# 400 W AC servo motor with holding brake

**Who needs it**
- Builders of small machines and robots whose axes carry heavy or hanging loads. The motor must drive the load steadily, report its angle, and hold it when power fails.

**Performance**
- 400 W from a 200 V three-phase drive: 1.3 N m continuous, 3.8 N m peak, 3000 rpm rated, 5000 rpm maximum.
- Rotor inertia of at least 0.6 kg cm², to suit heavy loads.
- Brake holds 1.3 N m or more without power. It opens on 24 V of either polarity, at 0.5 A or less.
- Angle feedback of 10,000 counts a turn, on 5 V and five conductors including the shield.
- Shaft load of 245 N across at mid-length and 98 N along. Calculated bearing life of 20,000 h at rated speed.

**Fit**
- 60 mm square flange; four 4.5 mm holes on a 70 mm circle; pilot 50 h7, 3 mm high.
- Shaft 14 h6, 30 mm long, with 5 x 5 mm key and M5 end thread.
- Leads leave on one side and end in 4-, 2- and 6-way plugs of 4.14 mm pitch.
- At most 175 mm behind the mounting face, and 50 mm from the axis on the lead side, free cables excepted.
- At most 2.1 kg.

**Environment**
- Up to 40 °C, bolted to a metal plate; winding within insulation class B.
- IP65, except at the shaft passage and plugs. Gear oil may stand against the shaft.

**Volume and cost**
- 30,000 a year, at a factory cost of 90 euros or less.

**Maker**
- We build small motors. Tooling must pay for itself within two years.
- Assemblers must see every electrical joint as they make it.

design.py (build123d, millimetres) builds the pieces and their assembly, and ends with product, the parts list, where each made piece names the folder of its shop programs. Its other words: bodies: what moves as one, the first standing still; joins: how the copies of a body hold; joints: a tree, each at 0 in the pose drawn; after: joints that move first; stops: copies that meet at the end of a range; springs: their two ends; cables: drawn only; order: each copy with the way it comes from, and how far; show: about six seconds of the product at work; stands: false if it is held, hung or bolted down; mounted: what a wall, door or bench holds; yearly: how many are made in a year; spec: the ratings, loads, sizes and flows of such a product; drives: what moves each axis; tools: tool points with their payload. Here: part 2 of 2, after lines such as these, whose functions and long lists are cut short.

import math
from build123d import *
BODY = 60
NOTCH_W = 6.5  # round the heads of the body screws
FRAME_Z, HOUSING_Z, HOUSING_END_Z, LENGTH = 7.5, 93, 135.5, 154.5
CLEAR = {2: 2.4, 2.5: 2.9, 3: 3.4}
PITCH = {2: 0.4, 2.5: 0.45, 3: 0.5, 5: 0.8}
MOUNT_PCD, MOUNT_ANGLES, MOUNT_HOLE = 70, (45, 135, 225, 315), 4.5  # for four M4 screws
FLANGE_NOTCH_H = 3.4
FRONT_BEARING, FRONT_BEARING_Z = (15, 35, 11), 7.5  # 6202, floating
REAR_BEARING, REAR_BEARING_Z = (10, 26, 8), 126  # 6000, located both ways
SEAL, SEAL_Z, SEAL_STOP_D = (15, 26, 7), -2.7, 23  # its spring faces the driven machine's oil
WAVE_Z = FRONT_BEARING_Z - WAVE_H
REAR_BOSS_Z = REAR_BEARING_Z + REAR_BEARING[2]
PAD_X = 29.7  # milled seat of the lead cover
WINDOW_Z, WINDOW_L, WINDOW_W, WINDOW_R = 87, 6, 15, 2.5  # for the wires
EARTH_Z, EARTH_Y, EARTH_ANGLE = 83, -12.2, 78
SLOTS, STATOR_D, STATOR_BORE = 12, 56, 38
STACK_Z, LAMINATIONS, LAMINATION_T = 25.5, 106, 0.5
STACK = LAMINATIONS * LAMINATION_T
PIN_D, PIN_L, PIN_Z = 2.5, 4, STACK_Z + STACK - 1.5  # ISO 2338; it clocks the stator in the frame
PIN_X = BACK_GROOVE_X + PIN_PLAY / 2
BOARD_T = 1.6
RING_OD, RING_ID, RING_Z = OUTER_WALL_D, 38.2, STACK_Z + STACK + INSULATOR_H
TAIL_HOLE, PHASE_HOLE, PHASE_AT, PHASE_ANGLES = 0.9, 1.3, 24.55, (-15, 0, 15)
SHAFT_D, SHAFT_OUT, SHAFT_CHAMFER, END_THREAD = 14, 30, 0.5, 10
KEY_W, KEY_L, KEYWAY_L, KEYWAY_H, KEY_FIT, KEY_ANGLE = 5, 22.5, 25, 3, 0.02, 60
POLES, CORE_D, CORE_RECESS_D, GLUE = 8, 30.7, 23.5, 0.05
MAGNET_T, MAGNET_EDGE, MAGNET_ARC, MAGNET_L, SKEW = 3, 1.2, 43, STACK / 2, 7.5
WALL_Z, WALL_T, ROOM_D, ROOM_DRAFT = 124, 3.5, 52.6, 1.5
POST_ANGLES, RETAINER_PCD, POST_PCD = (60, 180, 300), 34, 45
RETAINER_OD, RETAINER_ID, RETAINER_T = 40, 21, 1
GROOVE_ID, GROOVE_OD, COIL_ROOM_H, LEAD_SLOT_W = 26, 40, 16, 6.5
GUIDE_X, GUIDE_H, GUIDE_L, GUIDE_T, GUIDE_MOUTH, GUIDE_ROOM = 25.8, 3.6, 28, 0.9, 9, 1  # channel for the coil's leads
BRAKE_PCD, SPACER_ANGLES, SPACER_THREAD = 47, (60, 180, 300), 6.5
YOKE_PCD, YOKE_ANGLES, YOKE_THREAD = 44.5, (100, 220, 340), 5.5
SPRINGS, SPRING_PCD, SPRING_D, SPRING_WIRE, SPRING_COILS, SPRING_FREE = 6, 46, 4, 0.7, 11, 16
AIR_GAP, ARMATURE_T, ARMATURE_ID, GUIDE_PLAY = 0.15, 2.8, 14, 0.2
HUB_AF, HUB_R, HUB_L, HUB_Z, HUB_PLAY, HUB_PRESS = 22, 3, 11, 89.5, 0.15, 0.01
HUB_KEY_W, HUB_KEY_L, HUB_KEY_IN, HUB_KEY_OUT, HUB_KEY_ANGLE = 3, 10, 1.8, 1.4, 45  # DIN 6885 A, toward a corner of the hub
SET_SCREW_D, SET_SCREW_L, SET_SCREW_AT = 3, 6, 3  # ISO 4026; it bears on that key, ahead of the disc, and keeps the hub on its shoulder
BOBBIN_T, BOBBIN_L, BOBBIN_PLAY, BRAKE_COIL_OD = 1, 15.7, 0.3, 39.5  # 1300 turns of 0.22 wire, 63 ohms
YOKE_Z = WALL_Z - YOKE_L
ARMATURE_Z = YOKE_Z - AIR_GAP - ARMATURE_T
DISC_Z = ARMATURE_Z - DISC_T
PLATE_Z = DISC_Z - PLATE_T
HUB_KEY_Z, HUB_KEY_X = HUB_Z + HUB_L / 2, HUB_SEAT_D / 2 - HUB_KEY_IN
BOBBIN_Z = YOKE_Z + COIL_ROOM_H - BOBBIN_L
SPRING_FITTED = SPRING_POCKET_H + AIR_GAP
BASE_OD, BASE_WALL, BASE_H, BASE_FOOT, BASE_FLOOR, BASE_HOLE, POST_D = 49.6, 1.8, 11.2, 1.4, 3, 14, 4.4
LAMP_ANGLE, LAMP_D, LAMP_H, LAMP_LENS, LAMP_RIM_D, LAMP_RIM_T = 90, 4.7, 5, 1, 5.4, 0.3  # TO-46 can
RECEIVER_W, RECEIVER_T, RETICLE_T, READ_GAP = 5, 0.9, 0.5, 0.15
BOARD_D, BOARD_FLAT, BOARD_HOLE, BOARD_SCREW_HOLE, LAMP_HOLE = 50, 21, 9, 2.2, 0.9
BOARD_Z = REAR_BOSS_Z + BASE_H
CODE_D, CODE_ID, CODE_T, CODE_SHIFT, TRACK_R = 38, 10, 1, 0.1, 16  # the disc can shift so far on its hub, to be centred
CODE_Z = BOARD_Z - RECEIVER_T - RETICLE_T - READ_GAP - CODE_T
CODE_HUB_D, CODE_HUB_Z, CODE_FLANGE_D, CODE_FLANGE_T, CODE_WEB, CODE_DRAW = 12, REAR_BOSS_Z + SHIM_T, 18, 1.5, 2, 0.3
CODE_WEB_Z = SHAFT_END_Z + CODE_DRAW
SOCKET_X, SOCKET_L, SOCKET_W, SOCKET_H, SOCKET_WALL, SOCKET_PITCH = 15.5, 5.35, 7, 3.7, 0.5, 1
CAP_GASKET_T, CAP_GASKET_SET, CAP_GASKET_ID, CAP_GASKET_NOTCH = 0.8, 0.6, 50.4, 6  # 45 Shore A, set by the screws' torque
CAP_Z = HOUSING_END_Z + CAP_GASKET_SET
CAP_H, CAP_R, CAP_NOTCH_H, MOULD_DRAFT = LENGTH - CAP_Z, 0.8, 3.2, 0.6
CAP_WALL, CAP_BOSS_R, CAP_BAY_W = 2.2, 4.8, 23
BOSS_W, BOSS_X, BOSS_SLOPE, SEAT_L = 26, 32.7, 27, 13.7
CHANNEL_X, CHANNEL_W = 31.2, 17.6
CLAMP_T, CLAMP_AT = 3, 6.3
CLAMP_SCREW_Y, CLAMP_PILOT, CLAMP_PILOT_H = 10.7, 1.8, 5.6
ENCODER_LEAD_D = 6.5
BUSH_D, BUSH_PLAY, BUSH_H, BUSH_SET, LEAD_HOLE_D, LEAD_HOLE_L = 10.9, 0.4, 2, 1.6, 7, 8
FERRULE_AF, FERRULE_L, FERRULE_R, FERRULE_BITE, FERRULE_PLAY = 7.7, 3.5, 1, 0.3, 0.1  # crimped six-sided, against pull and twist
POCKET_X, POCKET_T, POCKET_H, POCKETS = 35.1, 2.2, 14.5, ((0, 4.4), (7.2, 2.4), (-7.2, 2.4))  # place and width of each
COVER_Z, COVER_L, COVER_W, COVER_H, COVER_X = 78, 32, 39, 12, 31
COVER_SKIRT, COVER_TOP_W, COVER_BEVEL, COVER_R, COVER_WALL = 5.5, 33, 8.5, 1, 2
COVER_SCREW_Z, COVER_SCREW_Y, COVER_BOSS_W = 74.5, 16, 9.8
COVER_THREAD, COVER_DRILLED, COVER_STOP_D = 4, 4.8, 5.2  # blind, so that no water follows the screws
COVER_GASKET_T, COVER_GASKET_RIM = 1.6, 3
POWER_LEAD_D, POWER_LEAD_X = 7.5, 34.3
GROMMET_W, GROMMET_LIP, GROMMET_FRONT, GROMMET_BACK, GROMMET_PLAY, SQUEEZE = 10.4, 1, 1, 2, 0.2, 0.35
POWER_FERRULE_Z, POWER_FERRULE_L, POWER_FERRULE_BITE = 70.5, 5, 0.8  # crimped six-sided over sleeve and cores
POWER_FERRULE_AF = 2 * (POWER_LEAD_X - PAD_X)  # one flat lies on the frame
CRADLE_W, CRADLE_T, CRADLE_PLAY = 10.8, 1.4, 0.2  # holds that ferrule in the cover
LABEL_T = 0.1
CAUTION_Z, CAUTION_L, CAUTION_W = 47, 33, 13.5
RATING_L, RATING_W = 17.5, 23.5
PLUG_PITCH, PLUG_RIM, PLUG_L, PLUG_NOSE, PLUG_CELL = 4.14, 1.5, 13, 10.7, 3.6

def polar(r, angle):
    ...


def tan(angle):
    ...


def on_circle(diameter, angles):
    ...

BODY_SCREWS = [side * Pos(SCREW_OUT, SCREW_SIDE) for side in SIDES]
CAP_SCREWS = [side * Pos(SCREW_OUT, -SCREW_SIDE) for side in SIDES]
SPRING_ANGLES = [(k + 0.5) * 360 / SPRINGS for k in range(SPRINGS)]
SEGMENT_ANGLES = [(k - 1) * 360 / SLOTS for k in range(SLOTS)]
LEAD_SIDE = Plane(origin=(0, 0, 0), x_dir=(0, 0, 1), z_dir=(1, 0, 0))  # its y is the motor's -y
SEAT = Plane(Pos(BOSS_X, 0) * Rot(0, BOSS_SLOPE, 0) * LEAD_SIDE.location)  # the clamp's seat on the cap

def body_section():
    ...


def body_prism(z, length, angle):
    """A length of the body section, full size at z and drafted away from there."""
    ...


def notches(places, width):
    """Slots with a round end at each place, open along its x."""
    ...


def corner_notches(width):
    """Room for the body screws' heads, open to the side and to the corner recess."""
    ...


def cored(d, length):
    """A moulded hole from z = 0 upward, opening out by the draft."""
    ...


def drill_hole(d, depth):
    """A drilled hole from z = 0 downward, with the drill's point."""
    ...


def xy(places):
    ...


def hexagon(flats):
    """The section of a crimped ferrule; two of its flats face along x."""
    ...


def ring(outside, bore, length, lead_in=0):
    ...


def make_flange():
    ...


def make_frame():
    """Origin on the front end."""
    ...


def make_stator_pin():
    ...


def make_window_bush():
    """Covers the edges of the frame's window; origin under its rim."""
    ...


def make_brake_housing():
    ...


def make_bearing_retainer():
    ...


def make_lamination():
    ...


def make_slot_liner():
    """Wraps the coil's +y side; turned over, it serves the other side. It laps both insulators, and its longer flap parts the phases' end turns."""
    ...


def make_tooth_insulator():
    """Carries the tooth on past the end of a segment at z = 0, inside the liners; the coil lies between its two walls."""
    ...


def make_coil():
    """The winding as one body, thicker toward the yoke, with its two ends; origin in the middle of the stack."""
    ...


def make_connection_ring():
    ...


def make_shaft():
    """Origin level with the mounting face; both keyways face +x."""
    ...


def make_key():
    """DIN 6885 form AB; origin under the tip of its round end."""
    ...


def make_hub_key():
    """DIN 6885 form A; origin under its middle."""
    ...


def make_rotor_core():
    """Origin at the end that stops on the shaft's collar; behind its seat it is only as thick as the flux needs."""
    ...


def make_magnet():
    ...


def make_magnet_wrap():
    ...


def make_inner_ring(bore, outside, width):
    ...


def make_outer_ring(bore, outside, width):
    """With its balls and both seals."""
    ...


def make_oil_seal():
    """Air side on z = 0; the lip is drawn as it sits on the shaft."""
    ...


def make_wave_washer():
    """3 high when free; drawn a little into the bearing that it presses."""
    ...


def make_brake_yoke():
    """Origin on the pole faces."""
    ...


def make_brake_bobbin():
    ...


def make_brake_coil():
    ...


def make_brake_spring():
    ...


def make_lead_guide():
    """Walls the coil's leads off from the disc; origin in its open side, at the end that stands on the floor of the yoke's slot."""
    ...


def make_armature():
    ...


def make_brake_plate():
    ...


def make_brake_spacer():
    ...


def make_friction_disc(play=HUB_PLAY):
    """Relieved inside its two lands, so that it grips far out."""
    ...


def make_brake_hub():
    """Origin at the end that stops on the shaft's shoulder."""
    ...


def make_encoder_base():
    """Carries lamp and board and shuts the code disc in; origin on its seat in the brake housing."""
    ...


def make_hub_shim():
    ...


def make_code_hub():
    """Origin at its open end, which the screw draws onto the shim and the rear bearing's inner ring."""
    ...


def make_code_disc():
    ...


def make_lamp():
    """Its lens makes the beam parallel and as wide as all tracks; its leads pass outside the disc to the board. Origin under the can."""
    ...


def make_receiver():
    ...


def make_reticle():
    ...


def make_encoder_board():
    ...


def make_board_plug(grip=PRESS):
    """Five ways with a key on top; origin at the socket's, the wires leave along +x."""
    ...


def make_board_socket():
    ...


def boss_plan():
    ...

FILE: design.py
def cap_room():
    """The cap's inside: a round room with a bay to each side, between the screw bosses, and a channel for the lead."""
    inside, deep = BODY - 2 * CAP_WALL, CAP_H - CAP_WALL
    with BuildPart() as room:
        with BuildSketch():
            Circle(inside / 2 - 0.1)
            with PolarLocations(0, 2, 0, 180):
                RectangleRounded(inside, CAP_BAY_W, 1.5)
        extrude(amount=deep, taper=MOULD_DRAFT)
        with BuildSketch():
            RectangleRounded(CHANNEL_X, CHANNEL_W, 1.5, align=(Align.MIN, Align.CENTER))
        extrude(amount=deep, taper=MOULD_DRAFT)
        with Locations(*BODY_SCREWS, *CAP_SCREWS):
            add(cored(2 * CAP_BOSS_R, deep), mode=Mode.SUBTRACT)
        fillet(room.faces().sort_by(Axis.Z)[-1].edges(), CAP_R)
    return room.part


def seat_pockets():
    """Core out the lead boss, from under the clamp."""
    with BuildPart() as pockets:
        with BuildSketch(Plane.XY.offset(POCKET_H)):
            for y, width in POCKETS:
                with Locations((POCKET_X, y)):
                    RectangleRounded(POCKET_T, width, 0.6)
        extrude(amount=-POCKET_H, taper=-MOULD_DRAFT)
    return pockets.part


def encoder_cap_body():
    """Origin on its rim."""
    ridge = SEAT.from_local_coords((SEAT_L, 0))
    with BuildPart() as cap:
        add(body_prism(0, CAP_H, MOULD_DRAFT))
        fillet(cap.faces().sort_by(Axis.Z)[-1].edges(), CAP_R)
        with BuildPart():  # lead boss
            with BuildSketch(Plane.XZ):
                with BuildLine():
                    Polyline((BODY / 3, 0), (BOSS_X, 0), (ridge.X, ridge.Z), (ridge.X - (CAP_H - ridge.Z) * tan(BOSS_SLOPE), CAP_H),
                             (BODY / 3, CAP_H), close=True)
                make_face()
            extrude(amount=BOSS_W, both=True)
            extrude(boss_plan(), CAP_H, taper=MOULD_DRAFT, mode=Mode.INTERSECT)
        add(cap_room(), mode=Mode.SUBTRACT)
        extrude(Pos(0, 0, CAP_NOTCH_H) * corner_notches(NOTCH_W), -CAP_NOTCH_H, taper=-MOULD_DRAFT, mode=Mode.SUBTRACT)
        with Locations(*BODY_SCREWS):  # cored behind the notches
            Cone(CLEAR[3] / 2, CLEAR[3] / 2 - 0.2, CAP_H - CAP_WALL, align=(Align.CENTER, Align.CENTER, Align.MIN), mode=Mode.SUBTRACT)
        with Locations(*CAP_SCREWS):
            Cone(CLEAR[3] / 2 + 0.15, CLEAR[3] / 2 - 0.05, CAP_H, align=(Align.CENTER, Align.CENTER, Align.MIN), mode=Mode.SUBTRACT)
        add(seat_pockets(), mode=Mode.SUBTRACT)
    return cap.part


def make_encoder_cap():
    with BuildPart() as cap:
        add(encoder_cap_body())
        # the ferrule's pocket and the holes in the slanting seat are cut after moulding
        extrude(SEAT * Pos(CLAMP_AT, 0) * hexagon(FERRULE_AF + FERRULE_PLAY), -FERRULE_L, mode=Mode.SUBTRACT)
        with Locations(SEAT.location * Pos(CLAMP_AT, 0)):
            add(drill_hole(LEAD_HOLE_D, LEAD_HOLE_L), mode=Mode.SUBTRACT)  # passes the board plug
            with GridLocations(0, 2 * CLAMP_SCREW_Y, 1, 2):
                add(drill_hole(CLAMP_PILOT, CLAMP_PILOT_H), mode=Mode.SUBTRACT)
    return cap.part


def cap_gasket_outline():
    with BuildSketch() as outline:
        add(body_section())
        with Locations((BODY / 3, 0)):
            Rectangle(BOSS_X - BODY / 3, BOSS_W, align=(Align.MIN, Align.CENTER))
        add(corner_notches(CAP_GASKET_NOTCH), mode=Mode.SUBTRACT)
    return outline.sketch


def make_cap_gasket():
    """At its free thickness."""
    with BuildPart() as gasket:
        extrude(cap_gasket_outline(), CAP_GASKET_T)
        Hole(CAP_GASKET_ID / 2)
        with Locations(*CAP_SCREWS):
            Hole(CLEAR[3] / 2)
    return gasket.part


def make_cable_clamp():
    """Origin at the front edge of its underside; its rear end carries on the slope of the cap's boss."""
    with BuildPart() as clamp:
        with BuildSketch():
            with Locations((SEAT_L / 2, 0)):
                RectangleRounded(SEAT_L, BOSS_W - 0.2, 0.6)
        extrude(amount=CLAMP_T, taper=2)
        split(bisect_by=Plane(origin=(SEAT_L, 0, 0.3), z_dir=(polar(1, 2 * BOSS_SLOPE)[1], 0, polar(1, 2 * BOSS_SLOPE)[0])), keep=Keep.BOTTOM)
        with Locations((CLAMP_AT, 0)):
            Cone(ENCODER_LEAD_D / 2 + 0.1, ENCODER_LEAD_D / 2 + 0.4, CLAMP_T, align=(Align.CENTER, Align.CENTER, Align.MIN), mode=Mode.SUBTRACT)
            Cylinder(BUSH_D / 2, 2 * BUSH_SET, mode=Mode.SUBTRACT)
            with GridLocations(0, 2 * CLAMP_SCREW_Y, 1, 2):
                Hole(CLEAR[2] / 2)
    return clamp.part


def make_encoder_bush():
    """At its free height: the clamp squeezes it onto the lead."""
    return ring(BUSH_D - BUSH_PLAY, ENCODER_LEAD_D, BUSH_H)


def make_ferrule(flats, bore, length):
    """As crimped on its lead; origin in its middle."""
    with BuildPart() as ferrule:
        extrude(hexagon(flats), length / 2, both=True)
        Hole(bore / 2)
    return ferrule.part


def make_lead_ferrule():
    return make_ferrule(FERRULE_AF, ENCODER_LEAD_D - FERRULE_BITE, FERRULE_L)


def make_power_ferrule():
    return make_ferrule(POWER_FERRULE_AF, POWER_LEAD_D - POWER_FERRULE_BITE, POWER_FERRULE_L)


COVER_SCREWS = [Pos(COVER_SCREW_Z - COVER_Z, way * COVER_SCREW_Y) * Rot(0, 0, way * 90) for way in (1, -1)]


def cover_body(inset):
    """The lead cover's outside, or with an inset the room in it."""
    lean, length, width = 2 * COVER_SKIRT * tan(1), COVER_L - 2 * inset, COVER_W - 2 * inset
    with BuildPart() as body:
        with BuildSketch():
            RectangleRounded(length, width, COVER_R)
        with BuildSketch(Plane.XY.offset(COVER_SKIRT - inset / 2)):
            RectangleRounded(length - lean, width - lean, COVER_R)
        with BuildSketch(Plane.XY.offset(COVER_H - inset)):
            with Locations((lean - COVER_BEVEL / 2 + inset / 4, 0)):
                RectangleRounded(length - COVER_BEVEL - 2 * lean + inset / 2, COVER_TOP_W - 1.5 * inset, COVER_R)
        loft(ruled=True)
    return body.part


def grommet_outline(grow):
    """The grommet's arch across the lead, standing on the frame; in the cover's coordinates."""
    with BuildSketch(Plane.YZ) as arch:
        with Locations((0, POWER_LEAD_X - COVER_X)):
            Circle(GROMMET_W / 2 + grow)
            Rectangle(GROMMET_W + 2 * grow, BODY, align=(Align.CENTER, Align.MAX))
        with Locations((0, PAD_X - COVER_X)):
            Rectangle(BODY, 2 * BODY, align=(Align.CENTER, Align.MAX), mode=Mode.SUBTRACT)
    return arch.sketch


def grommet_notch():
    """The arch in the cover's front wall, a little tighter than the grommet."""
    with BuildPart() as notch:
        extrude(Pos(-COVER_L / 2 - 1, 0) * grommet_outline(-SQUEEZE), COVER_WALL + 2, dir=(1, 0, 0))
    return notch.part


def cradle():
    """Four walls round the power ferrule, with an arch for the sleeve, and a rib that holds the ferrule's flat on the frame."""
    length, roof = POWER_FERRULE_L + CRADLE_PLAY, COVER_H - COVER_WALL
    with BuildPart() as walls:
        with BuildSketch():
            RectangleRounded(length + 2 * CRADLE_T, CRADLE_W + 2 * CRADLE_T, CRADLE_T)
            Rectangle(length, CRADLE_W, mode=Mode.SUBTRACT)
        extrude(amount=roof, taper=-MOULD_DRAFT)
        extrude(grommet_outline((POWER_LEAD_D + CRADLE_PLAY - GROMMET_W) / 2), length, both=True, mode=Mode.SUBTRACT)
        with Locations((0, 0, PAD_X + POWER_FERRULE_AF - COVER_X)):
            Box(CRADLE_T, CRADLE_W, roof - (PAD_X + POWER_FERRULE_AF - COVER_X), align=(Align.CENTER, Align.CENTER, Align.MIN))
    return walls.part


def make_lead_cover():
    """Origin in the middle of its rim; the lead leaves along -x."""
    with BuildPart() as cover:
        add(cover_body(0))
        with BuildPart(mode=Mode.SUBTRACT):
            add(cover_body(COVER_WALL))
            extrude(notches(COVER_SCREWS, COVER_BOSS_W), COVER_H, taper=-1, mode=Mode.SUBTRACT)
        extrude(Pos(0, 0, COVER_SKIRT) * notches(COVER_SCREWS, NOTCH_W - 0.3), COVER_H, taper=-1, mode=Mode.SUBTRACT)
        with Locations(*COVER_SCREWS):  # stops that stand on the frame and set the gasket's squeeze
            Cylinder(COVER_STOP_D / 2, COVER_X - PAD_X, align=(Align.CENTER, Align.CENTER, Align.MAX))
            Hole(CLEAR[3] / 2)
        add(grommet_notch(), mode=Mode.SUBTRACT)
        with Locations((POWER_FERRULE_Z - COVER_Z, 0)):
            add(cradle())
    return cover.part


def make_power_grommet():
    """Two lips hold it in the cover's front wall; origin on that wall's outside."""
    with BuildPart() as grommet:
        extrude(grommet_outline(0), COVER_WALL + GROMMET_PLAY, dir=(1, 0, 0))
        extrude(grommet_outline(GROMMET_LIP), GROMMET_FRONT, dir=(-1, 0, 0))
        extrude(Pos(COVER_WALL + GROMMET_PLAY, 0) * grommet_outline(GROMMET_LIP), GROMMET_BACK, dir=(1, 0, 0))
        with Locations(Pos(0, 0, POWER_LEAD_X - COVER_X) * Rot(0, 90, 0)):
            Hole(POWER_LEAD_D / 2)
    return grommet.part


def cover_gasket_outline():
    with BuildSketch() as outline:
        RectangleRounded(COVER_L, COVER_W, COVER_R)
        RectangleRounded(COVER_L - 2 * COVER_GASKET_RIM, COVER_W - 2 * COVER_GASKET_RIM, COVER_R, mode=Mode.SUBTRACT)
        add(notches(COVER_SCREWS, COVER_BOSS_W) & Rectangle(COVER_L, COVER_W, mode=Mode.PRIVATE))
        with Locations((-COVER_L / 2, 0)):
            Rectangle(3 * COVER_GASKET_RIM, GROMMET_W - SQUEEZE, mode=Mode.SUBTRACT)
        with Locations((COVER_WALL + GROMMET_PLAY - COVER_L / 2, 0)):  # room for the grommet's inner lip
            Rectangle(GROMMET_BACK, GROMMET_W + 2 * GROMMET_LIP, align=(Align.MIN, Align.CENTER), mode=Mode.SUBTRACT)
    return outline.sketch


def make_cover_gasket():
    """At its free thickness; its ends press on the grommet."""
    with BuildPart() as gasket:
        extrude(cover_gasket_outline(), COVER_GASKET_T)
        with Locations(*COVER_SCREWS):
            Hole(COVER_STOP_D / 2 + 0.1)
    return gasket.part


def make_label(length, width):
    with BuildPart() as label:
        with BuildSketch():
            RectangleRounded(length, width, 0.5)
        extrude(amount=LABEL_T)
    return label.part


# ---------------------------------------------------------------- screws, lug and plugs

def shank(d, length, point):
    with BuildPart() as part:
        Cylinder(d / 2, length, align=(Align.CENTER, Align.CENTER, Align.MAX))
        chamfer(part.edges().sort_by(Axis.Z)[0], point)
    return part.part


def make_cap_screw(d, length):
    """ISO 4762."""
    head, key = {2.5: (4.5, 2), 3: (5.5, 2.5)}[d]
    with BuildPart() as screw:
        Cylinder(head / 2, d, align=(Align.CENTER, Align.CENTER, Align.MIN))
        chamfer(screw.edges().sort_by(Axis.Z)[-1], d / 10)
        add(shank(d, length, 0.12 * d))
        with BuildSketch(Plane.XY.offset(d)):
            RegularPolygon(key / 2, 6, major_radius=False)
        extrude(amount=-0.55 * d, mode=Mode.SUBTRACT)
    return screw.part


def make_pan_screw(d, length, point=0.12):
    """ISO 7045, or with a long point a tapping screw."""
    head, high = {2: (4, 1.6), 2.2: (4.2, 1.8), 2.5: (5, 2.1), 3: (5.6, 2.4)}[d]
    with BuildPart() as screw:
        Cylinder(head / 2, high, align=(Align.CENTER, Align.CENTER, Align.MIN))
        fillet(screw.edges().sort_by(Axis.Z)[-1], 0.55 * high)
        add(shank(d, length, point * d))
        with BuildSketch(Plane.XY.offset(high)):
            Rectangle(0.55 * head, 0.13 * head)
            Rectangle(0.13 * head, 0.55 * head)
        extrude(amount=-0.55 * high, mode=Mode.SUBTRACT)
    return screw.part


def make_set_screw():
    """ISO 4026; origin on its top face."""
    with BuildPart() as screw:
        add(shank(SET_SCREW_D, SET_SCREW_L, 0.12 * SET_SCREW_D))
        with BuildSketch():
            RegularPolygon(SET_SCREW_D / 4, 6, major_radius=False)
        extrude(amount=-0.4 * SET_SCREW_L, mode=Mode.SUBTRACT)
    return screw.part


LUG_T, LUG_RING, LUG_BARREL, LUG_L = 0.75, 5.7, 3.3, 9  # crimp ring terminal M3
EARTH_SCREW_L, WASHER_D, WASHER_T = 5, 6, 0.4


def make_earth_screw():
    """With a captive serrated washer; origin under the washer."""
    with BuildPart() as screw:
        Cylinder(WASHER_D / 2, WASHER_T, align=(Align.CENTER, Align.CENTER, Align.MIN))
        with Locations((0, 0, WASHER_T)):
            add(make_pan_screw(3, EARTH_SCREW_L))
    return screw.part


def make_earth_lug():
    with BuildPart() as terminal:
        with BuildSketch():
            Circle(LUG_RING / 2)
            Rectangle(LUG_L / 2 + 0.3, 0.85 * LUG_BARREL, align=(Align.MIN, Align.CENTER))
            Circle(3.2 / 2, mode=Mode.SUBTRACT)
        extrude(amount=LUG_T)
        with BuildSketch(Plane.YZ.offset(LUG_L)):
            with Locations((0, LUG_BARREL / 2)):
                Circle(LUG_BARREL / 2)
                Circle(LUG_BARREL / 2 - LUG_T, mode=Mode.SUBTRACT)
        extrude(amount=-LUG_L / 2 - 0.3)
    return terminal.part


def plug_ways(columns, rows):
    """(y, z) of each contact of a plug that lies on z = 0."""
    return [((i - (columns - 1) / 2) * PLUG_PITCH, PLUG_RIM / 2 + (j + 0.5) * PLUG_PITCH) for j in range(rows) for i in range(columns)]


def make_plug(columns, rows):
    """The wires enter at x = 0; the keyed noses point to -x, the latch is on top."""
    high, ways = rows * PLUG_PITCH + PLUG_RIM, plug_ways(columns, rows)
    with BuildPart() as plug:
        Box(PLUG_L, columns * PLUG_PITCH + PLUG_RIM, high, align=(Align.MAX, Align.CENTER, Align.MIN))
        with BuildSketch(Plane.YZ.offset(-PLUG_L)):
            with Locations(ways[0]):
                Circle(PLUG_CELL / 2)
            with Locations(*ways[1:]):
                RectangleRounded(PLUG_CELL, PLUG_CELL, 0.5)
            with Locations(*ways):
                Circle(PLUG_CELL / 2 - 0.6, mode=Mode.SUBTRACT)
        extrude(amount=-PLUG_NOSE)
        with BuildSketch(Plane.XZ):
            with BuildLine():
                Polyline((-7, high), (-7, high + 1.5), (-2, high + 2.2), (-2, high + 3.2), (-19, high + 2.2), (-17, high + 0.4),
                         (-17, high + 1.3), (-9, high + 1.5), (-9, high), close=True)
            make_face()
        extrude(amount=PLUG_CELL / 2, both=True)
    return plug.part


# ---------------------------------------------------------------- places

MOTOR = Plane(origin=(0, 0, BODY / 2), x_dir=(0, 1, 0), z_dir=(1, 0, 0)).location
ROTOR = MOTOR * Rot(0, 0, KEY_ANGLE)
SEGMENTS = [MOTOR * Rot(0, 0, a) for a in SEGMENT_ANGLES]
OVER = Rot(180, 0, 0)
CLAMP = MOTOR * Pos(0, 0, CAP_Z) * SEAT.location
COVER = MOTOR * Pos(COVER_X, 0, COVER_Z) * LEAD_SIDE.location
EARTH = MOTOR * Pos(PAD_X, EARTH_Y, EARTH_Z) * LEAD_SIDE.location * Rot(0, 0, 180 + EARTH_ANGLE)
BRAKE_HUB = ROTOR * Rot(0, 0, -HUB_KEY_ANGLE)
LABEL_SIDE = MOTOR * Plane(origin=(0, BODY / 2, 0), x_dir=(0, 0, 1), z_dir=(0, 1, 0)).location
OPTICS = MOTOR * Rot(0, 0, LAMP_ANGLE)
SOCKET = MOTOR * Pos(SOCKET_X, 0, BOARD_Z + BOARD_T) * Rot(0, 0, -90)
POWER_PLUG, BRAKE_PLUG, ENCODER_PLUG = Pos(-140, 45, 0), Pos(-140, 32, 0), Pos(-115, 62, 0)


def at(z, points=((0, 0),), base=MOTOR):
    return [base * Pos(x, y, z) for x, y in points]


if __name__ == "__main__":
    lamination, liner, insulator, coil, magnet = make_lamination(), make_slot_liner(), make_tooth_insulator(), make_coil(), make_magnet()
    middle = STACK_Z + STACK / 2
    assembly = Compound(children=[
        MOTOR * make_flange(),  # Flange-1
        MOTOR * Pos(0, 0, FRAME_Z) * make_frame(),  # Frame-1
        MOTOR * Pos(PIN_X, 0, PIN_Z) * LEAD_SIDE.location * make_stator_pin(),  # Stator pin-1
        MOTOR * Pos(PAD_X, 0, WINDOW_Z) * LEAD_SIDE.location * make_window_bush(),  # Window bush-1
        MOTOR * Pos(0, 0, HOUSING_Z) * make_brake_housing(),  # Brake housing-1
        *[p * OVER * make_cap_screw(3, 12) for p in at(FLANGE_NOTCH_H, xy(BODY_SCREWS))],  # Flange screw
        *[p * make_cap_screw(3, 50) for p in at(HOUSING_END_Z, xy(BODY_SCREWS))],  # Housing screw
        *[s * Pos(0, 0, STACK_Z + k * LAMINATION_T) * lamination for s in SEGMENTS for k in range(LAMINATIONS)],  # Lamination
        *[s * Pos(0, 0, middle) * Rot(turn, 0, 0) * liner for s in SEGMENTS for turn in (0, 180)],  # Slot liner
        *[s * Pos(0, 0, middle) * Rot(turn, 0, 0) * Pos(0, 0, STACK / 2) * insulator for s in SEGMENTS for turn in (0, 180)],  # Tooth insulator
        *[s * Pos(0, 0, middle) * coil for s in SEGMENTS],  # Coil
        MOTOR * Pos(0, 0, RING_Z) * make_connection_ring(),  # Connection ring-1
        ROTOR * make_shaft(),  # Shaft-1
        ROTOR * Pos(SHAFT_D / 2 - KEYWAY_H, 0, KEYWAY_L - SHAFT_OUT) * LEAD_SIDE.location * make_key(),  # Key-1
        ROTOR * Pos(0, 0, STACK_Z) * make_rotor_core(),  # Rotor core-1
        *[ROTOR * Rot(0, 0, k * 360 / POLES + row * SKEW) * Pos(0, 0, STACK_Z + row * MAGNET_L) * magnet for row in (0, 1) for k in range(POLES)],  # Magnet
        ROTOR * Pos(0, 0, STACK_Z) * make_magnet_wrap(),  # Magnet wrap-1
        ROTOR * Pos(0, 0, FRONT_BEARING_Z) * make_inner_ring(*FRONT_BEARING),  # Front bearing inner-1
        MOTOR * Pos(0, 0, FRONT_BEARING_Z) * make_outer_ring(*FRONT_BEARING),  # Front bearing outer-1
        ROTOR * Pos(0, 0, REAR_BEARING_Z) * make_inner_ring(*REAR_BEARING),  # Rear bearing inner-1
        MOTOR * Pos(0, 0, REAR_BEARING_Z) * make_outer_ring(*REAR_BEARING),  # Rear bearing outer-1
        MOTOR * Pos(0, 0, WAVE_Z) * make_wave_washer(),  # Wave washer-1
        MOTOR * Pos(0, 0, SEAL_Z + SEAL[2]) * OVER * make_oil_seal(),  # Oil seal-1
        MOTOR * Pos(0, 0, REAR_BOSS_Z) * make_bearing_retainer(),  # Bearing retainer-1
        *[p * make_pan_screw(2.5, 6) for p in at(REAR_BOSS_Z + RETAINER_T, on_circle(RETAINER_PCD, POST_ANGLES))],  # Retainer screw
        MOTOR * Pos(0, 0, YOKE_Z) * make_brake_yoke(),  # Brake yoke-1
        MOTOR * Pos(0, 0, BOBBIN_Z) * make_brake_bobbin(),  # Brake bobbin-1
        MOTOR * Pos(0, 0, BOBBIN_Z + BOBBIN_T) * make_brake_coil(),  # Brake coil-1
        MOTOR * Pos(GUIDE_X, 0, YOKE_Z + COIL_ROOM_H) * LEAD_SIDE.location * make_lead_guide(),  # Lead guide-1
        *[p * make_brake_spring() for p in at(YOKE_Z - AIR_GAP, on_circle(SPRING_PCD, SPRING_ANGLES))],  # Brake spring
        MOTOR * Pos(0, 0, ARMATURE_Z) * make_armature(),  # Armature-1
        BRAKE_HUB * Pos(0, 0, DISC_Z) * make_friction_disc(),  # Friction disc-1
        BRAKE_HUB * Pos(0, 0, HUB_Z) * make_brake_hub(),  # Brake hub-1
        ROTOR * Pos(HUB_KEY_X, 0, HUB_KEY_Z) * LEAD_SIDE.location * make_hub_key(),  # Hub key-1
        ROTOR * Pos(HUB_KEY_X + HUB_KEY_W + SET_SCREW_L, 0, HUB_Z + SET_SCREW_AT) * LEAD_SIDE.location * make_set_screw(),  # Set screw-1
        *[p * make_brake_spacer() for p in at(DISC_Z, on_circle(BRAKE_PCD, SPACER_ANGLES))],  # Brake spacer
        MOTOR * Pos(0, 0, PLATE_Z) * make_brake_plate(),  # Brake plate-1
        *[p * OVER * make_cap_screw(2.5, 16) for p in at(PLATE_Z, on_circle(BRAKE_PCD, SPACER_ANGLES))],  # Brake screw
        *[p * make_cap_screw(2.5, 8) for p in at(WALL_Z + WALL_T, on_circle(YOKE_PCD, YOKE_ANGLES))],  # Yoke screw
        MOTOR * Pos(0, 0, REAR_BOSS_Z) * make_encoder_base(),  # Encoder base-1
        OPTICS * Pos(TRACK_R, 0, REAR_BOSS_Z + BASE_FLOOR) * make_lamp(),  # Encoder lamp-1
        ROTOR * Pos(0, 0, REAR_BOSS_Z) * make_hub_shim(),  # Hub shim-1
        ROTOR * Pos(0, 0, CODE_HUB_Z) * make_code_hub(),  # Code hub-1
        ROTOR * Pos(0, 0, CODE_Z) * make_code_disc(),  # Code disc-1
        ROTOR * Pos(0, 0, CODE_WEB_Z + CODE_WEB) * make_pan_screw(3, 8),  # Hub screw-1
        MOTOR * Pos(0, 0, BOARD_Z) * make_encoder_board(),  # Encoder board-1
        OPTICS * Pos(TRACK_R, 0, BOARD_Z) * make_receiver(),  # Encoder receiver-1
        OPTICS * Pos(TRACK_R, 0, BOARD_Z - RECEIVER_T) * make_reticle(),  # Reticle-1
        SOCKET * make_board_socket(),  # Board socket-1
        SOCKET * make_board_plug(),  # Board plug-1
        *[p * make_pan_screw(2, 18) for p in at(BOARD_Z + BOARD_T, on_circle(POST_PCD, POST_ANGLES))],  # Board screw
        MOTOR * Pos(0, 0, HOUSING_END_Z) * make_cap_gasket(),  # Cap gasket-1
        MOTOR * Pos(0, 0, CAP_Z) * make_encoder_cap(),  # Encoder cap-1
        *[p * make_pan_screw(3, 25) for p in at(LENGTH, xy(CAP_SCREWS))],  # Cap screw
        CLAMP * Pos(CLAMP_AT, 0) * make_encoder_bush(),  # Encoder bush-1
        CLAMP * Pos(CLAMP_AT, 0, -FERRULE_L / 2) * make_lead_ferrule(),  # Lead ferrule-1
        CLAMP * make_cable_clamp(),  # Cable clamp-1
        *[CLAMP * Pos(CLAMP_AT, way * CLAMP_SCREW_Y, CLAMP_T) * make_pan_screw(2.2, 8, 0.4) for way in (1, -1)],  # Clamp screw
        EARTH * make_earth_lug(),  # Earth lug-1
        EARTH * Pos(0, 0, LUG_T) * make_earth_screw(),  # Earth screw-1
        COVER * Pos(0, 0, PAD_X - COVER_X) * make_cover_gasket(),  # Cover gasket-1
        COVER * Pos(-COVER_L / 2, 0, 0) * make_power_grommet(),  # Power grommet-1
        MOTOR * Pos(POWER_LEAD_X, 0, POWER_FERRULE_Z) * make_power_ferrule(),  # Power ferrule-1
        COVER * make_lead_cover(),  # Lead cover-1
        *[COVER * p * Pos(0, 0, COVER_SKIRT) * make_pan_screw(3, 10) for p in COVER_SCREWS],  # Cover screw
        LABEL_SIDE * Pos(CAUTION_Z, 0) * make_label(CAUTION_L, CAUTION_W),  # Caution label-1
        LABEL_SIDE * Pos(CAP_Z, 0) * Rot(0, MOULD_DRAFT, 0) * Pos((CAP_H - CAP_R) / 2, 0) * make_label(RATING_L, RATING_W),  # Rating label-1
        POWER_PLUG * make_plug(2, 2),  # Power plug-1
        BRAKE_PLUG * make_plug(2, 1),  # Brake plug-1
        ENCODER_PLUG * make_plug(3, 2),  # Encoder plug-1
    ])


# ---------------------------------------------------------------- leads

def point(place, position, direction):
    """A point of a lead, given in the coordinates of that place."""
    start, ahead = (place * Pos(*position)).position, (place * Pos(*(Vector(position) + Vector(direction)))).position
    return ["housing", list(start), list(ahead - start)]


def lead(d, finish, *points):
    return {"d": d, "finish": finish, "through": list(points)}


FLOOR, FORWARD, BACK = Location(), (0, 0, -1), (0, 0, 1)
SLEEVE_Z = POWER_FERRULE_Z + POWER_FERRULE_L / 2 + 2.5  # the sleeve keeps the cores off the ferrule's edge
POWER_END, ENCODER_END = Pos(-115, 41, 5), Pos(-95, 62, 5)
CORE_D_POWER, CORE_D_BRAKE, CORE_D_SIGNAL = 1.7, 1.2, 0.8
SHRINK_TUBE_L, SHRINK_TUBE_T = 15, 0.4  # closes the free end of each lead
LOOP_R, LOOP_Z = 13, 150.5  # the encoder cores' slack, above the board
# Place of each core in its sleeve: outward, sideways
POWER_CORES = {"red": (0.9, -1.6), "white": (1.9, 0), "black": (0.9, 1.6), "green": (-0.9, 1.6)}
BRAKE_CORES = [(-0.9, -1.6), (-2, 0)]
SIGNAL_CORES = ["white", "black", "blue", "purple", "grey"]


def free_end(end):
    return [point(end, (x, 0, 0), (-1, 0, 0)) for x in (SHRINK_TUBE_L, 0)]


def along_sleeve(out, side):
    """The power lead's way from the cover, at this place in its section."""
    return [*[point(MOTOR, (POWER_LEAD_X + out, side, z), FORWARD) for z in (SLEEVE_Z, 52)],
            *[point(Pos(0, out, side), *p) for p in (((20, 39, 30), (-1, 0.2, 0)), ((-8, 42, 30), (-1, 0.03, 0)), ((-40, 42, 29), (-1, 0, -0.1)))]]


def to_plug(end, core, plug, way):
    return [*free_end(end * Pos(0, *core)), point(plug, (0, *way), (-1, 0, 0))]

def from_ring(angle):
    """A phase leaves its eye in the connection ring and passes the window bush, with 3 mm of slack."""
    (x, y), z = polar(PHASE_AT, angle), RING_Z + BOARD_T + CORE_D_POWER / 2
    return [point(MOTOR, (x, y, z), (1, -y / 13, 0)), point(MOTOR, (PAD_X + 0.5, y * 0.65, z), (1, -y / 30, 0)),
            point(MOTOR, (POWER_LEAD_X + 1.5, y * 0.4, z - 6), (0, -y / 40, -1))]


def from_brake(way):
    """From the coil, along the lead guide and through the window bush."""
    x, y, bend = GUIDE_X - 1.5, way * 1.6, 3.5 * CORE_D_BRAKE
    mouth, end = YOKE_Z + COIL_ROOM_H - GUIDE_MOUTH, YOKE_Z + COIL_ROOM_H - GUIDE_L
    return [point(MOTOR, (BRAKE_COIL_OD / 2, y, mouth + bend), (1, 0, 0)), point(MOTOR, (x, y, mouth), FORWARD), point(MOTOR, (x, y, end), FORWARD),
            point(MOTOR, (x + bend, y, end - bend), (1, 0, 0)), point(MOTOR, (POWER_LEAD_X - 1, y, end - 2.2 * bend), FORWARD)]


def from_earth():
    """A loop beside the other cores gives it 35 mm of slack, so that it is the last to go taut."""
    return [point(EARTH, (LUG_L - 2, 0, LUG_BARREL / 2), (1, 0, 0)), point(MOTOR, (31, 9.5, 79), (0, 1, 0.3)), point(MOTOR, (31.5, 14.5, 85), (0.2, 0, 1.2)),
            point(MOTOR, (35.5, 9.5, 89.5), (0.4, -0.6, -0.2)), point(MOTOR, (35.5, 4.5, 82.5), (-0.5, -0.2, -0.5))]


def signal_wire(colour, inward):
    """Once round above the board, so that the cap can be laid beside the motor with the plug mated."""
    r = LOOP_R - inward
    return lead(CORE_D_SIGNAL, f"{colour} plastic", point(CLAMP, (CLAMP_AT, inward, JACKET_END[2]), FORWARD),
                point(MOTOR, (BOARD_FLAT - inward / 2, r - LOOP_R / 2, LOOP_Z - 1), (-0.8, 0.6, 0.2)),
                *[point(MOTOR, (*polar(r, a), LOOP_Z), (*polar(1, a + 90), 0)) for a in (90, 180, 270)],
                point(SOCKET, (SOCKET_L / 2 + 2, -inward, SOCKET_H / 2), (-1, 0, 0)))


power_sleeve = lead(POWER_LEAD_D, "black rubber", *along_sleeve(0, 0), *free_end(POWER_END))
JACKET_END = (CLAMP_AT, 0, -FERRULE_L - 1)
encoder_jacket = lead(ENCODER_LEAD_D, "black rubber", point(CLAMP, JACKET_END, BACK), point(CLAMP, (CLAMP_AT, 0, 0), BACK),
                      point(FLOOR, (128, 49, 30), (-0.83, 0.55, 0)), point(FLOOR, (97, 62, 30), (-1, 0.28, 0)), point(FLOOR, (68, 66, 30), (-1, 0, 0)),
                      point(FLOOR, (33, 62.5, 30), (-1, -0.1, 0)), point(FLOOR, (-25, 59.5, 29), (-1, 0, -0.1)), *free_end(ENCODER_END))
cables = [
    power_sleeve, encoder_jacket,
    *[lead(d + 2 * SHRINK_TUBE_T, "black plastic", *free_end(end)) for d, end in ((POWER_LEAD_D, POWER_END), (ENCODER_LEAD_D, ENCODER_END))],
    *[lead(CORE_D_POWER, f"{colour} plastic", *start, *along_sleeve(*POWER_CORES[colour]), *to_plug(POWER_END, polar(2, a), POWER_PLUG, way))
      for colour, start, a, way in zip(POWER_CORES, [*map(from_ring, PHASE_ANGLES), from_earth()], (270, 330, 90, 30), plug_ways(2, 2))],
    *[lead(CORE_D_BRAKE, "yellow plastic", *from_brake(side), *along_sleeve(*core), *to_plug(POWER_END, polar(2, a), BRAKE_PLUG, way))
      for side, core, a, way in zip((-1, 1), BRAKE_CORES, (210, 150), plug_ways(2, 1))],
    *[signal_wire(colour, (2 - k) * SOCKET_PITCH) for k, colour in enumerate(SIGNAL_CORES)],
    *[lead(CORE_D_SIGNAL, f"{colour} plastic", *to_plug(ENCODER_END, polar(1.8, a), ENCODER_PLUG, way))
      for colour, a, way in zip(SIGNAL_CORES, (210, 270, 330, 150, 90), plug_ways(3, 2))],
]


# ---------------------------------------------------------------- product

def copies(name, count, first=1):
    return [f"{name}-{k}" for k in range(first, first + count)]


def made(name, material, finish, **more):
    return {name: {"folder": name.lower().replace(" ", "_"), "material": material, "finish": finish, **more}}


def bought(name, sold_as, finish, material=None, grams=None, **more):
    return {name: {"bought": sold_as, "finish": finish, **({"material": material, "grams": grams} if material else {}), **more}}


def put(names, way, travel):
    return {"put": [names] if isinstance(names, str) else names, "from": list(way), "travel": travel}


def wound(name):
    return {"put": [name], "in_place": "wound"}


def heading(place, direction=(0, 0, 1)):
    return point(place, (0, 0, 0), direction)[2]


FRONT, REAR, SIDE, ABOVE = (-1, 0, 0), (1, 0, 0), (0, 1, 0), (0, 0, 1)
stacks = [copies("Lamination", LAMINATIONS, 1 + k * LAMINATIONS) for k in range(SLOTS)]
liners = [copies("Slot liner", 2, 1 + 2 * k) for k in range(SLOTS)]
insulators = [copies("Tooth insulator", 2, 1 + 2 * k) for k in range(SLOTS)]
coils, magnets, springs = copies("Coil", SLOTS), copies("Magnet", 2 * POLES), copies("Brake spring", SPRINGS)


def segment_joins(k):
    """The laminations are bonded; varnish then bakes liners, insulators and coil to them."""
    stack, (rear, front) = stacks[k], insulators[k]
    return [*[[a, b, "glue"] for a, b in zip(stack, stack[1:])], [front, stack[0], "glue"], [rear, stack[-1], "glue"],
            *[[coils[k], piece, "glue"] for piece in liners[k] + insulators[k]], [coils[k], "Connection ring-1", "solder"]]


def segment_steps(k):
    rear, front = insulators[k]
    return {"group": f"segment {k + 1}", "steps": [
        {"put": stacks[k][:1]}, *[put(name, REAR, 3) for name in stacks[k][1:]],
        # each liner's outer flap is folded shut after winding
        put(liners[k][0], heading(SEGMENTS[k], (0, 1, 0)), 8), put(liners[k][1], heading(SEGMENTS[k], (0, -1, 0)), 8),
        put(rear, REAR, 6), put(front, FRONT, 6), wound(coils[k])]}


product = {
    "name": "AC servo motor 400 W with brake",
    "yearly": 30000,
    "pieces": {
        **made("Flange", "aluminium A380", "#c9c7c8 paint"),
        **made("Frame", "aluminium 6063-T6", "#cdcbcc aluminium"),
        **made("Window bush", "PBT-GF30 V0", "#e8e2d0 plastic"),
        **made("Brake housing", "aluminium A380", "#c9c7c8 paint"),
        **made("Bearing retainer", "spring steel", "zinc steel"),
        **made("Lamination", "electrical steel M400-50A", "steel"),
        **made("Slot liner", "PET", "#efe9d8 plastic"),
        **made("Tooth insulator", "PBT-GF30 V0", "#e8e2d0 plastic"),
        **made("Connection ring", "FR4", "green"),
        **made("Shaft", "steel C45", "bright steel"),
        **made("Rotor core", "steel C45", "steel"),
        **made("Brake yoke", "sintered steel", "blackened steel"),  # soft-magnetic iron powder
        **made("Brake bobbin", "PBT-GF30 V0", "#e8e2d0 plastic"),
        **made("Lead guide", "PBT-GF30 V0", "#e8e2d0 plastic"),
        **made("Brake spring", "spring steel", "steel"),
        **made("Armature", "mild steel S235", "steel"),
        **made("Brake plate", "mild steel S235", "steel"),
        **made("Brake spacer", "cold-heading steel C10C", "steel"),
        **made("Friction disc", "bakelite", "#5a4632 plastic"),  # phenolic brake lining with aramid fibre, friction 0.4
        **made("Brake hub", "sintered steel", "steel"),  # copper steel FC-0208, yield 410 MPa
        **made("Encoder base", "PPS-GF40", "black plastic"),
        **made("Code hub", "aluminium 6061-T6", "aluminium"),
        **made("Encoder board", "FR4", "green"),
        **made("Encoder cap", "PBT-GF30 V0", "#2e2c2b plastic"),
        **made("Cable clamp", "PBT-GF30 V0", "#2e2c2b plastic"),
        **made("Lead cover", "PBT-GF30 V0", "#2e2c2b plastic"),
        **made("Cap gasket", "rubber NBR", "#cdb48a rubber"),
        **made("Cover gasket", "rubber NBR", "#d8cfba rubber"),
        **made("Encoder bush", "rubber NBR", "black rubber"),
        **made("Power grommet", "rubber NBR", "black rubber"),
        **made("Caution label", "PET", "#dcdcde plastic"),
        **made("Rating label", "PET", "white plastic"),
        **bought("Coil", "enamelled copper wire 0.53 mm, class F, wound as a coil of 41 turns", "copper", "copper", 11.1),
        **bought("Brake coil", "enamelled copper wire 0.22 mm, wound as a coil for 24 V 0.38 A", "copper", "copper", 47),
        **bought("Magnet", "NdFeB arc magnet N42SH, nickel plated", "nickel", "neodymium magnet", 6),
        **bought("Magnet wrap", "glass-fibre banding tape 0.2 mm with epoxy", "#d9c98f plastic", "glass fibre", 2.2),
        **bought("Stator pin", "ISO2338 2.5x4", "bright steel"),
        **bought("Hub key", "parallel key DIN6885 A 3 x 3 x 10, steel C45", "bright steel", "steel C45", 0.66),
        **bought("Key", "parallel key DIN6885 AB 5 x 5 x 22.5, steel C45", "bright steel", "steel C45", 4.3),
        **bought("Front bearing inner", "BEARING 6202", "bright steel"),
        **bought("Front bearing outer", "BEARING 6202", "bright steel"),
        **bought("Rear bearing inner", "BEARING 6000", "bright steel"),
        **bought("Rear bearing outer", "BEARING 6000", "bright steel"),
        **bought("Wave washer", "wave spring washer for bearing 6202, 34.6 x 29 x 0.4, 3 high, 60 N at 1.7", "bright steel", "spring steel", 0.9, flexible=True),
        **bought("Oil seal", "rotary shaft seal 15 x 26 x 7, type A, fkm", "black rubber", "rubber", 5.5),
        **bought("Hub shim", "shim ring 8 x 14 x 0.5, steel, DIN 988", "steel", "steel strip, cold rolled", 0.407),
        **bought("Code disc", "glass code disc 38 x 10 x 1, 2500 lines with index and commutation tracks", "clear", "glass", 2.6),
        **bought("Reticle", "chrome-on-glass reticle 5 x 5 x 0.5, sold with the code disc", "clear", "glass", 0.03),
        **bought("Encoder lamp", "infrared point-source LED 850 nm with collimating lens, TO-46, 20 mA", "nickel", "steel", 0.3),
        **bought("Encoder receiver", "photodiode array for optical encoders, 3.3 V, 125 C, QFN 5 x 5", "black plastic", "epoxy", 0.1),
        **bought("Board socket", "Molex Pico-Clasp board socket, 5 ways, side entry", "white plastic", "PA6", 0.1),
        **bought("Board plug", "Molex Pico-Clasp plug, 5 ways", "#e8e2d0 plastic", "PA6", 0.1),
        **bought("Power ferrule", "crimp ferrule for a 7.5 mm cable, 5 long", "tin", "copper, tinned", 1.7),
        **bought("Lead ferrule", "crimp ferrule for a 6.5 mm shielded cable, 3.5 long", "tin", "copper, tinned", 0.6),
        **bought("Earth lug", "crimp ring terminal M3, bare, 0.5-1.5 mm2", "tin", "copper, tinned", 0.4),
        **bought("Power plug", "Mini-Universal MATE-N-LOK plug, 4 ways, 600 V 9 A", "#f0ead8 plastic", "PA6", 2.5),
        **bought("Brake plug", "Mini-Universal MATE-N-LOK plug, 2 ways, 600 V 9 A", "#f0ead8 plastic", "PA6", 1.4),
        **bought("Encoder plug", "Mini-Universal MATE-N-LOK plug, 6 ways, 600 V 9 A", "#f0ead8 plastic", "PA6", 3.4),
        **bought("Flange screw", "ISO4762 M3x12 with locking patch", "blackened steel"),
        **bought("Housing screw", "ISO4762 M3x50 with locking patch", "blackened steel"),
        **bought("Retainer screw", "ISO7045 M2.5x6 with locking patch", "zinc steel"),
        **bought("Brake screw", "ISO4762 M2.5x16 with locking patch", "blackened steel"),
        **bought("Yoke screw", "ISO4762 M2.5x8 with locking patch", "blackened steel"),
        **bought("Set screw", "ISO4026 M3x6 with locking patch", "blackened steel"),
        **bought("Hub screw", "ISO7045 M3x8 with locking patch", "zinc steel"),
        **bought("Board screw", "ISO7045 M2x18 with locking patch", "zinc steel"),
        **bought("Cap screw", "ISO7045 M3x25 with locking patch", "blackened steel"),
        **bought("Clamp screw", "TAPPING 2.2x8", "blackened steel"),
        **bought("Earth screw", "pan head screw M3 x 5 with captive serrated washer", "zinc steel", "bolt steel 23MnB4", 0.7,
                 threads=[{"male": True, "d": 3, "pitch": PITCH[3], "from": [0, 0, 0], "to": [0, 0, WASHER_T - EARTH_SCREW_L]}]),
        **bought("Cover screw", "ISO7045 M3x10 with locking patch", "blackened steel"),
    },
    "bodies": {
        "housing": ["Frame-1"],
        # the friction disc turns with the rotor, but floats along the brake hub when the brake is open
        "rotor": ["Shaft-1", "Key-1", "Rotor core-1", *magnets, "Magnet wrap-1", "Front bearing inner-1", "Rear bearing inner-1",
                  "Hub key-1", "Brake hub-1", "Set screw-1", "Friction disc-1", "Hub shim-1", "Code hub-1", "Code disc-1", "Hub screw-1"],
        "armature": ["Armature-1"],
    },
    "joins": [
        *[join for k in range(SLOTS) for join in segment_joins(k)],
        # epoxy down each seam, on the iron and between the liners' flaps, is cured on a mandrel and makes the segments one ring
        *[[liners[k - 1][0], liners[k][1], "glue"] for k in range(SLOTS)],
        # the frame is shrunk over every lamination, with heat-conducting resin in the fit
        *[[stack[0], "Frame-1", "glue"] for stack in stacks],
        # a film of liquid sealant closes the spigot joint at each end of the frame
        *[[name, "Shaft-1", "press"] for name in ("Key-1", "Rotor core-1", "Hub key-1", "Brake hub-1", "Front bearing inner-1", "Rear bearing inner-1")],
        *[[name, "Rotor core-1", "glue"] for name in magnets], *[["Magnet wrap-1", name, "glue"] for name in magnets],
        ["Oil seal-1", "Flange-1", "press"], ["Stator pin-1", "Frame-1", "press"], ["Window bush-1", "Frame-1", "glue"],
        ["Brake coil-1", "Brake bobbin-1", "glue"], *[[name, "Brake yoke-1", "glue"] for name in ("Brake bobbin-1", "Lead guide-1")],  # potted in epoxy
        ["Code disc-1", "Code hub-1", "glue"], ["Encoder lamp-1", "Encoder base-1", "glue"], ["Reticle-1", "Encoder receiver-1", "glue"],
        *[[name, "Encoder board-1", "solder"] for name in ("Encoder lamp-1", "Encoder receiver-1", "Board socket-1")],
        ["Board plug-1", "Board socket-1", "press"],
        ["Caution label-1", "Frame-1", "glue"], ["Rating label-1", "Encoder cap-1", "glue"],
    ],
    "joints": [
        {"name": "shaft", "type": "hinge", "on": "housing", "moves": "rotor", "at": [0, 0, BODY / 2], "axis": REAR, "after": {"brake": AIR_GAP}},
        {"name": "brake", "type": "slide", "on": "housing", "moves": "armature", "at": [ARMATURE_Z, 0, BODY / 2], "axis": REAR, "range": [0, AIR_GAP]},
    ],
    "stops": [{"joint": "brake", "at": 0, "between": ["Armature-1", "Friction disc-1"]},
              {"joint": "brake", "at": AIR_GAP, "between": ["Armature-1", "Brake yoke-1"]}],
    "springs": [{"copy": name, "from": ["armature", list(p.position)], "to": ["housing", list((p * Pos(0, 0, SPRING_FITTED)).position)]}
                for name, p in zip(springs, at(YOKE_Z - AIR_GAP, on_circle(SPRING_PCD, SPRING_ANGLES)))],
    # 164 turns a phase give 0.51 N m an ampere with warm magnets: 2.6 A rated, 7.8 A peak; 3000 rpm rated, 5000 at most.
    # A phase has 1.73 ohms; at the rated torque the warm copper loses 46 W and rises about 70 K, within class B.
    # Hot and on 21.6 V, the brake coil pulls with 275 N against the springs' 143 N, and still lifts the armature over twice the new gap.
    "drives": [{"joint": "shaft", "by": ["Coil-1", "Magnet-1"], "rated": 1.3, "peak": 3.8, "speed": 5000 * 6, "brake": True}],
    "tools": [{"on": "Shaft-1", "at": [-SHAFT_OUT / 2, 0, BODY / 2], "payload_kg": 25}],
    "stands": False, "mounted": ["Flange-1"],
    # Supplies, all from the drive's cabinet:
    # 200 V three-phase, 2.6 A (7.8 A peak): inverter, power plug, red, white and black cores of 0.75 mm2, connection ring, coils in star.
    # Earth: power plug, green core, earth lug on the frame.
    # 24 V, 0.38 A: brake relay, brake plug, two yellow cores in the power sleeve, brake coil.
    # 5 V, 0.1 A: drive, encoder plug, white and black cores, encoder board; blue and purple carry the serial pair, grey is the shield.
    # Fuses and current limit are in the cabinet. Its stop button cuts 200 V and 24 V; the springs then shut the brake.
    "cables": cables,
    "order": [
        *[segment_steps(k) for k in range(SLOTS)],
        {"group": "stator", "steps": [{"put": ["@segment 1"]}, *[put(f"@segment {k + 1}", REAR, 75) for k in range(1, SLOTS)], put("Connection ring-1", REAR, 10)]},
        {"group": "brake coil", "steps": [{"put": ["Brake bobbin-1"]}, wound("Brake coil-1")]},
        {"group": "brake", "steps": [
            {"put": ["Brake yoke-1"]}, put("@brake coil", FRONT, 20), put("Lead guide-1", FRONT, 20), put(springs, FRONT, 16),
            put(copies("Brake spacer", 3), FRONT, 10), put("Armature-1", FRONT, 15), put("Friction disc-1", FRONT, 12), put("Brake plate-1", FRONT, 10),
            put(copies("Brake screw", 3), FRONT, 20)]},  # a mandrel holds the disc central until the springs clamp it
        {"group": "rotor", "steps": [
            {"put": ["Shaft-1"]}, put("Rotor core-1", REAR, 120), put("Hub key-1", heading(ROTOR, (1, 0, 0)), 10), put("Brake hub-1", REAR, 55),
            put("Set screw-1", heading(ROTOR, (1, 0, 0)), 10),
            *[put(name, heading(ROTOR, (*polar(1, k % POLES * 360 / POLES + k // POLES * SKEW), 0)), 15) for k, name in enumerate(magnets)],
            wound("Magnet wrap-1"), put(["Front bearing inner-1", "Front bearing outer-1"], FRONT, 55),
            put("@brake", REAR, 55),  # the disc goes onto its hub in the open
            put(["Rear bearing inner-1", "Rear bearing outer-1"], REAR, 20), put("Brake housing-1", REAR, 55), put(copies("Yoke screw", 3), REAR, 20),
            put("Bearing retainer-1", REAR, 12), put(copies("Retainer screw", 3), REAR, 15)]},
        {"group": "board", "steps": [{"put": ["Encoder board-1"]}, put("Encoder receiver-1", FRONT, 5), put("Board socket-1", REAR, 5), put("Reticle-1", FRONT, 5)]},
        # The encoder lead is a finished harness with clamp, bush and ferrule on it; its board plug passes through the cap from outside.
        {"group": "cap", "steps": [
            {"put": ["Encoder cap-1"]}, put("Lead ferrule-1", heading(CLAMP), 10), put("Encoder bush-1", heading(CLAMP), 10),
            put("Cable clamp-1", heading(CLAMP), 10), put(copies("Clamp screw", 2), heading(CLAMP), 12)]},
        {"group": "front end", "steps": [{"put": ["Flange-1"]}, put("Wave washer-1", REAR, 20)]},
        {"put": ["Frame-1"]}, put("Stator pin-1", SIDE, 8), put("@stator", REAR, 85),  # the frame is at 200 degrees C
        put("Window bush-1", SIDE, 8), put("@front end", FRONT, 25), put(copies("Flange screw", 4), FRONT, 20),
        # a guide rod in the shaft's end thread holds the rotor against the magnets' pull, until both bearings carry it
        put("@rotor", REAR, 130), put(copies("Housing screw", 4), REAR, 55), put("Oil seal-1", FRONT, 40),
        put("Encoder base-1", REAR, 12), put("Encoder lamp-1", REAR, 14), put("Hub shim-1", REAR, 14), put("Code hub-1", REAR, 14), put("Hub screw-1", REAR, 14),
        put("Code disc-1", REAR, 8),  # under a camera its lines are centred to 0.005 and turned to the magnets; UV light then sets its glue
        put("@board", REAR, 8), put(copies("Board screw", 3), REAR, 22), put("Cap gasket-1", REAR, 18), put("Board plug-1", heading(SOCKET, (1, 0, 0)), 8),
        put("@cap", REAR, 20), put(copies("Cap screw", 4), REAR, 28),
        put("Earth lug-1", SIDE, 10), put("Earth screw-1", SIDE, 12), put("Cover gasket-1", SIDE, 10), put("Power grommet-1", SIDE, 12),
        put("Power ferrule-1", SIDE, 12), put("Lead cover-1", SIDE, 15), put(copies("Cover screw", 2), SIDE, 22),
        put("Key-1", heading(ROTOR, (1, 0, 0)), 10), put(["Caution label-1", "Rating label-1"], ABOVE, 10),
        put(["Power plug-1", "Brake plug-1", "Encoder plug-1"], FRONT, 15),
    ],
    "show": [{"move": {"brake": AIR_GAP}, "seconds": 0.5}, {"move": {"shaft": 720}, "seconds": 2}, {"move": {"shaft": 810}, "seconds": 0.6},
             {"move": {"shaft": 900}, "seconds": 0.6}, {"move": {"shaft": 0}, "seconds": 2}, {"move": {"brake": 0}, "seconds": 0.5}],
    # IP65 holds for the body, not for the shaft's passage and the plugs
    "spec": {"grams": 1800, "volts": 200, "watts": 400, "ip": 65, "mates": [["Flange-1", f"PCD {MOUNT_PCD}"]],
             "loads": [{"on": "Shaft-1", "newtons": 245, "way": [0, 0, -1], "at": [-SHAFT_OUT / 2, 0, BODY / 2]},
                       {"on": "Shaft-1", "newtons": 98, "way": REAR, "at": [-SHAFT_OUT, 0, BODY / 2]},
                       {"joint": "shaft", "newton_metres": 3.8}]},
}
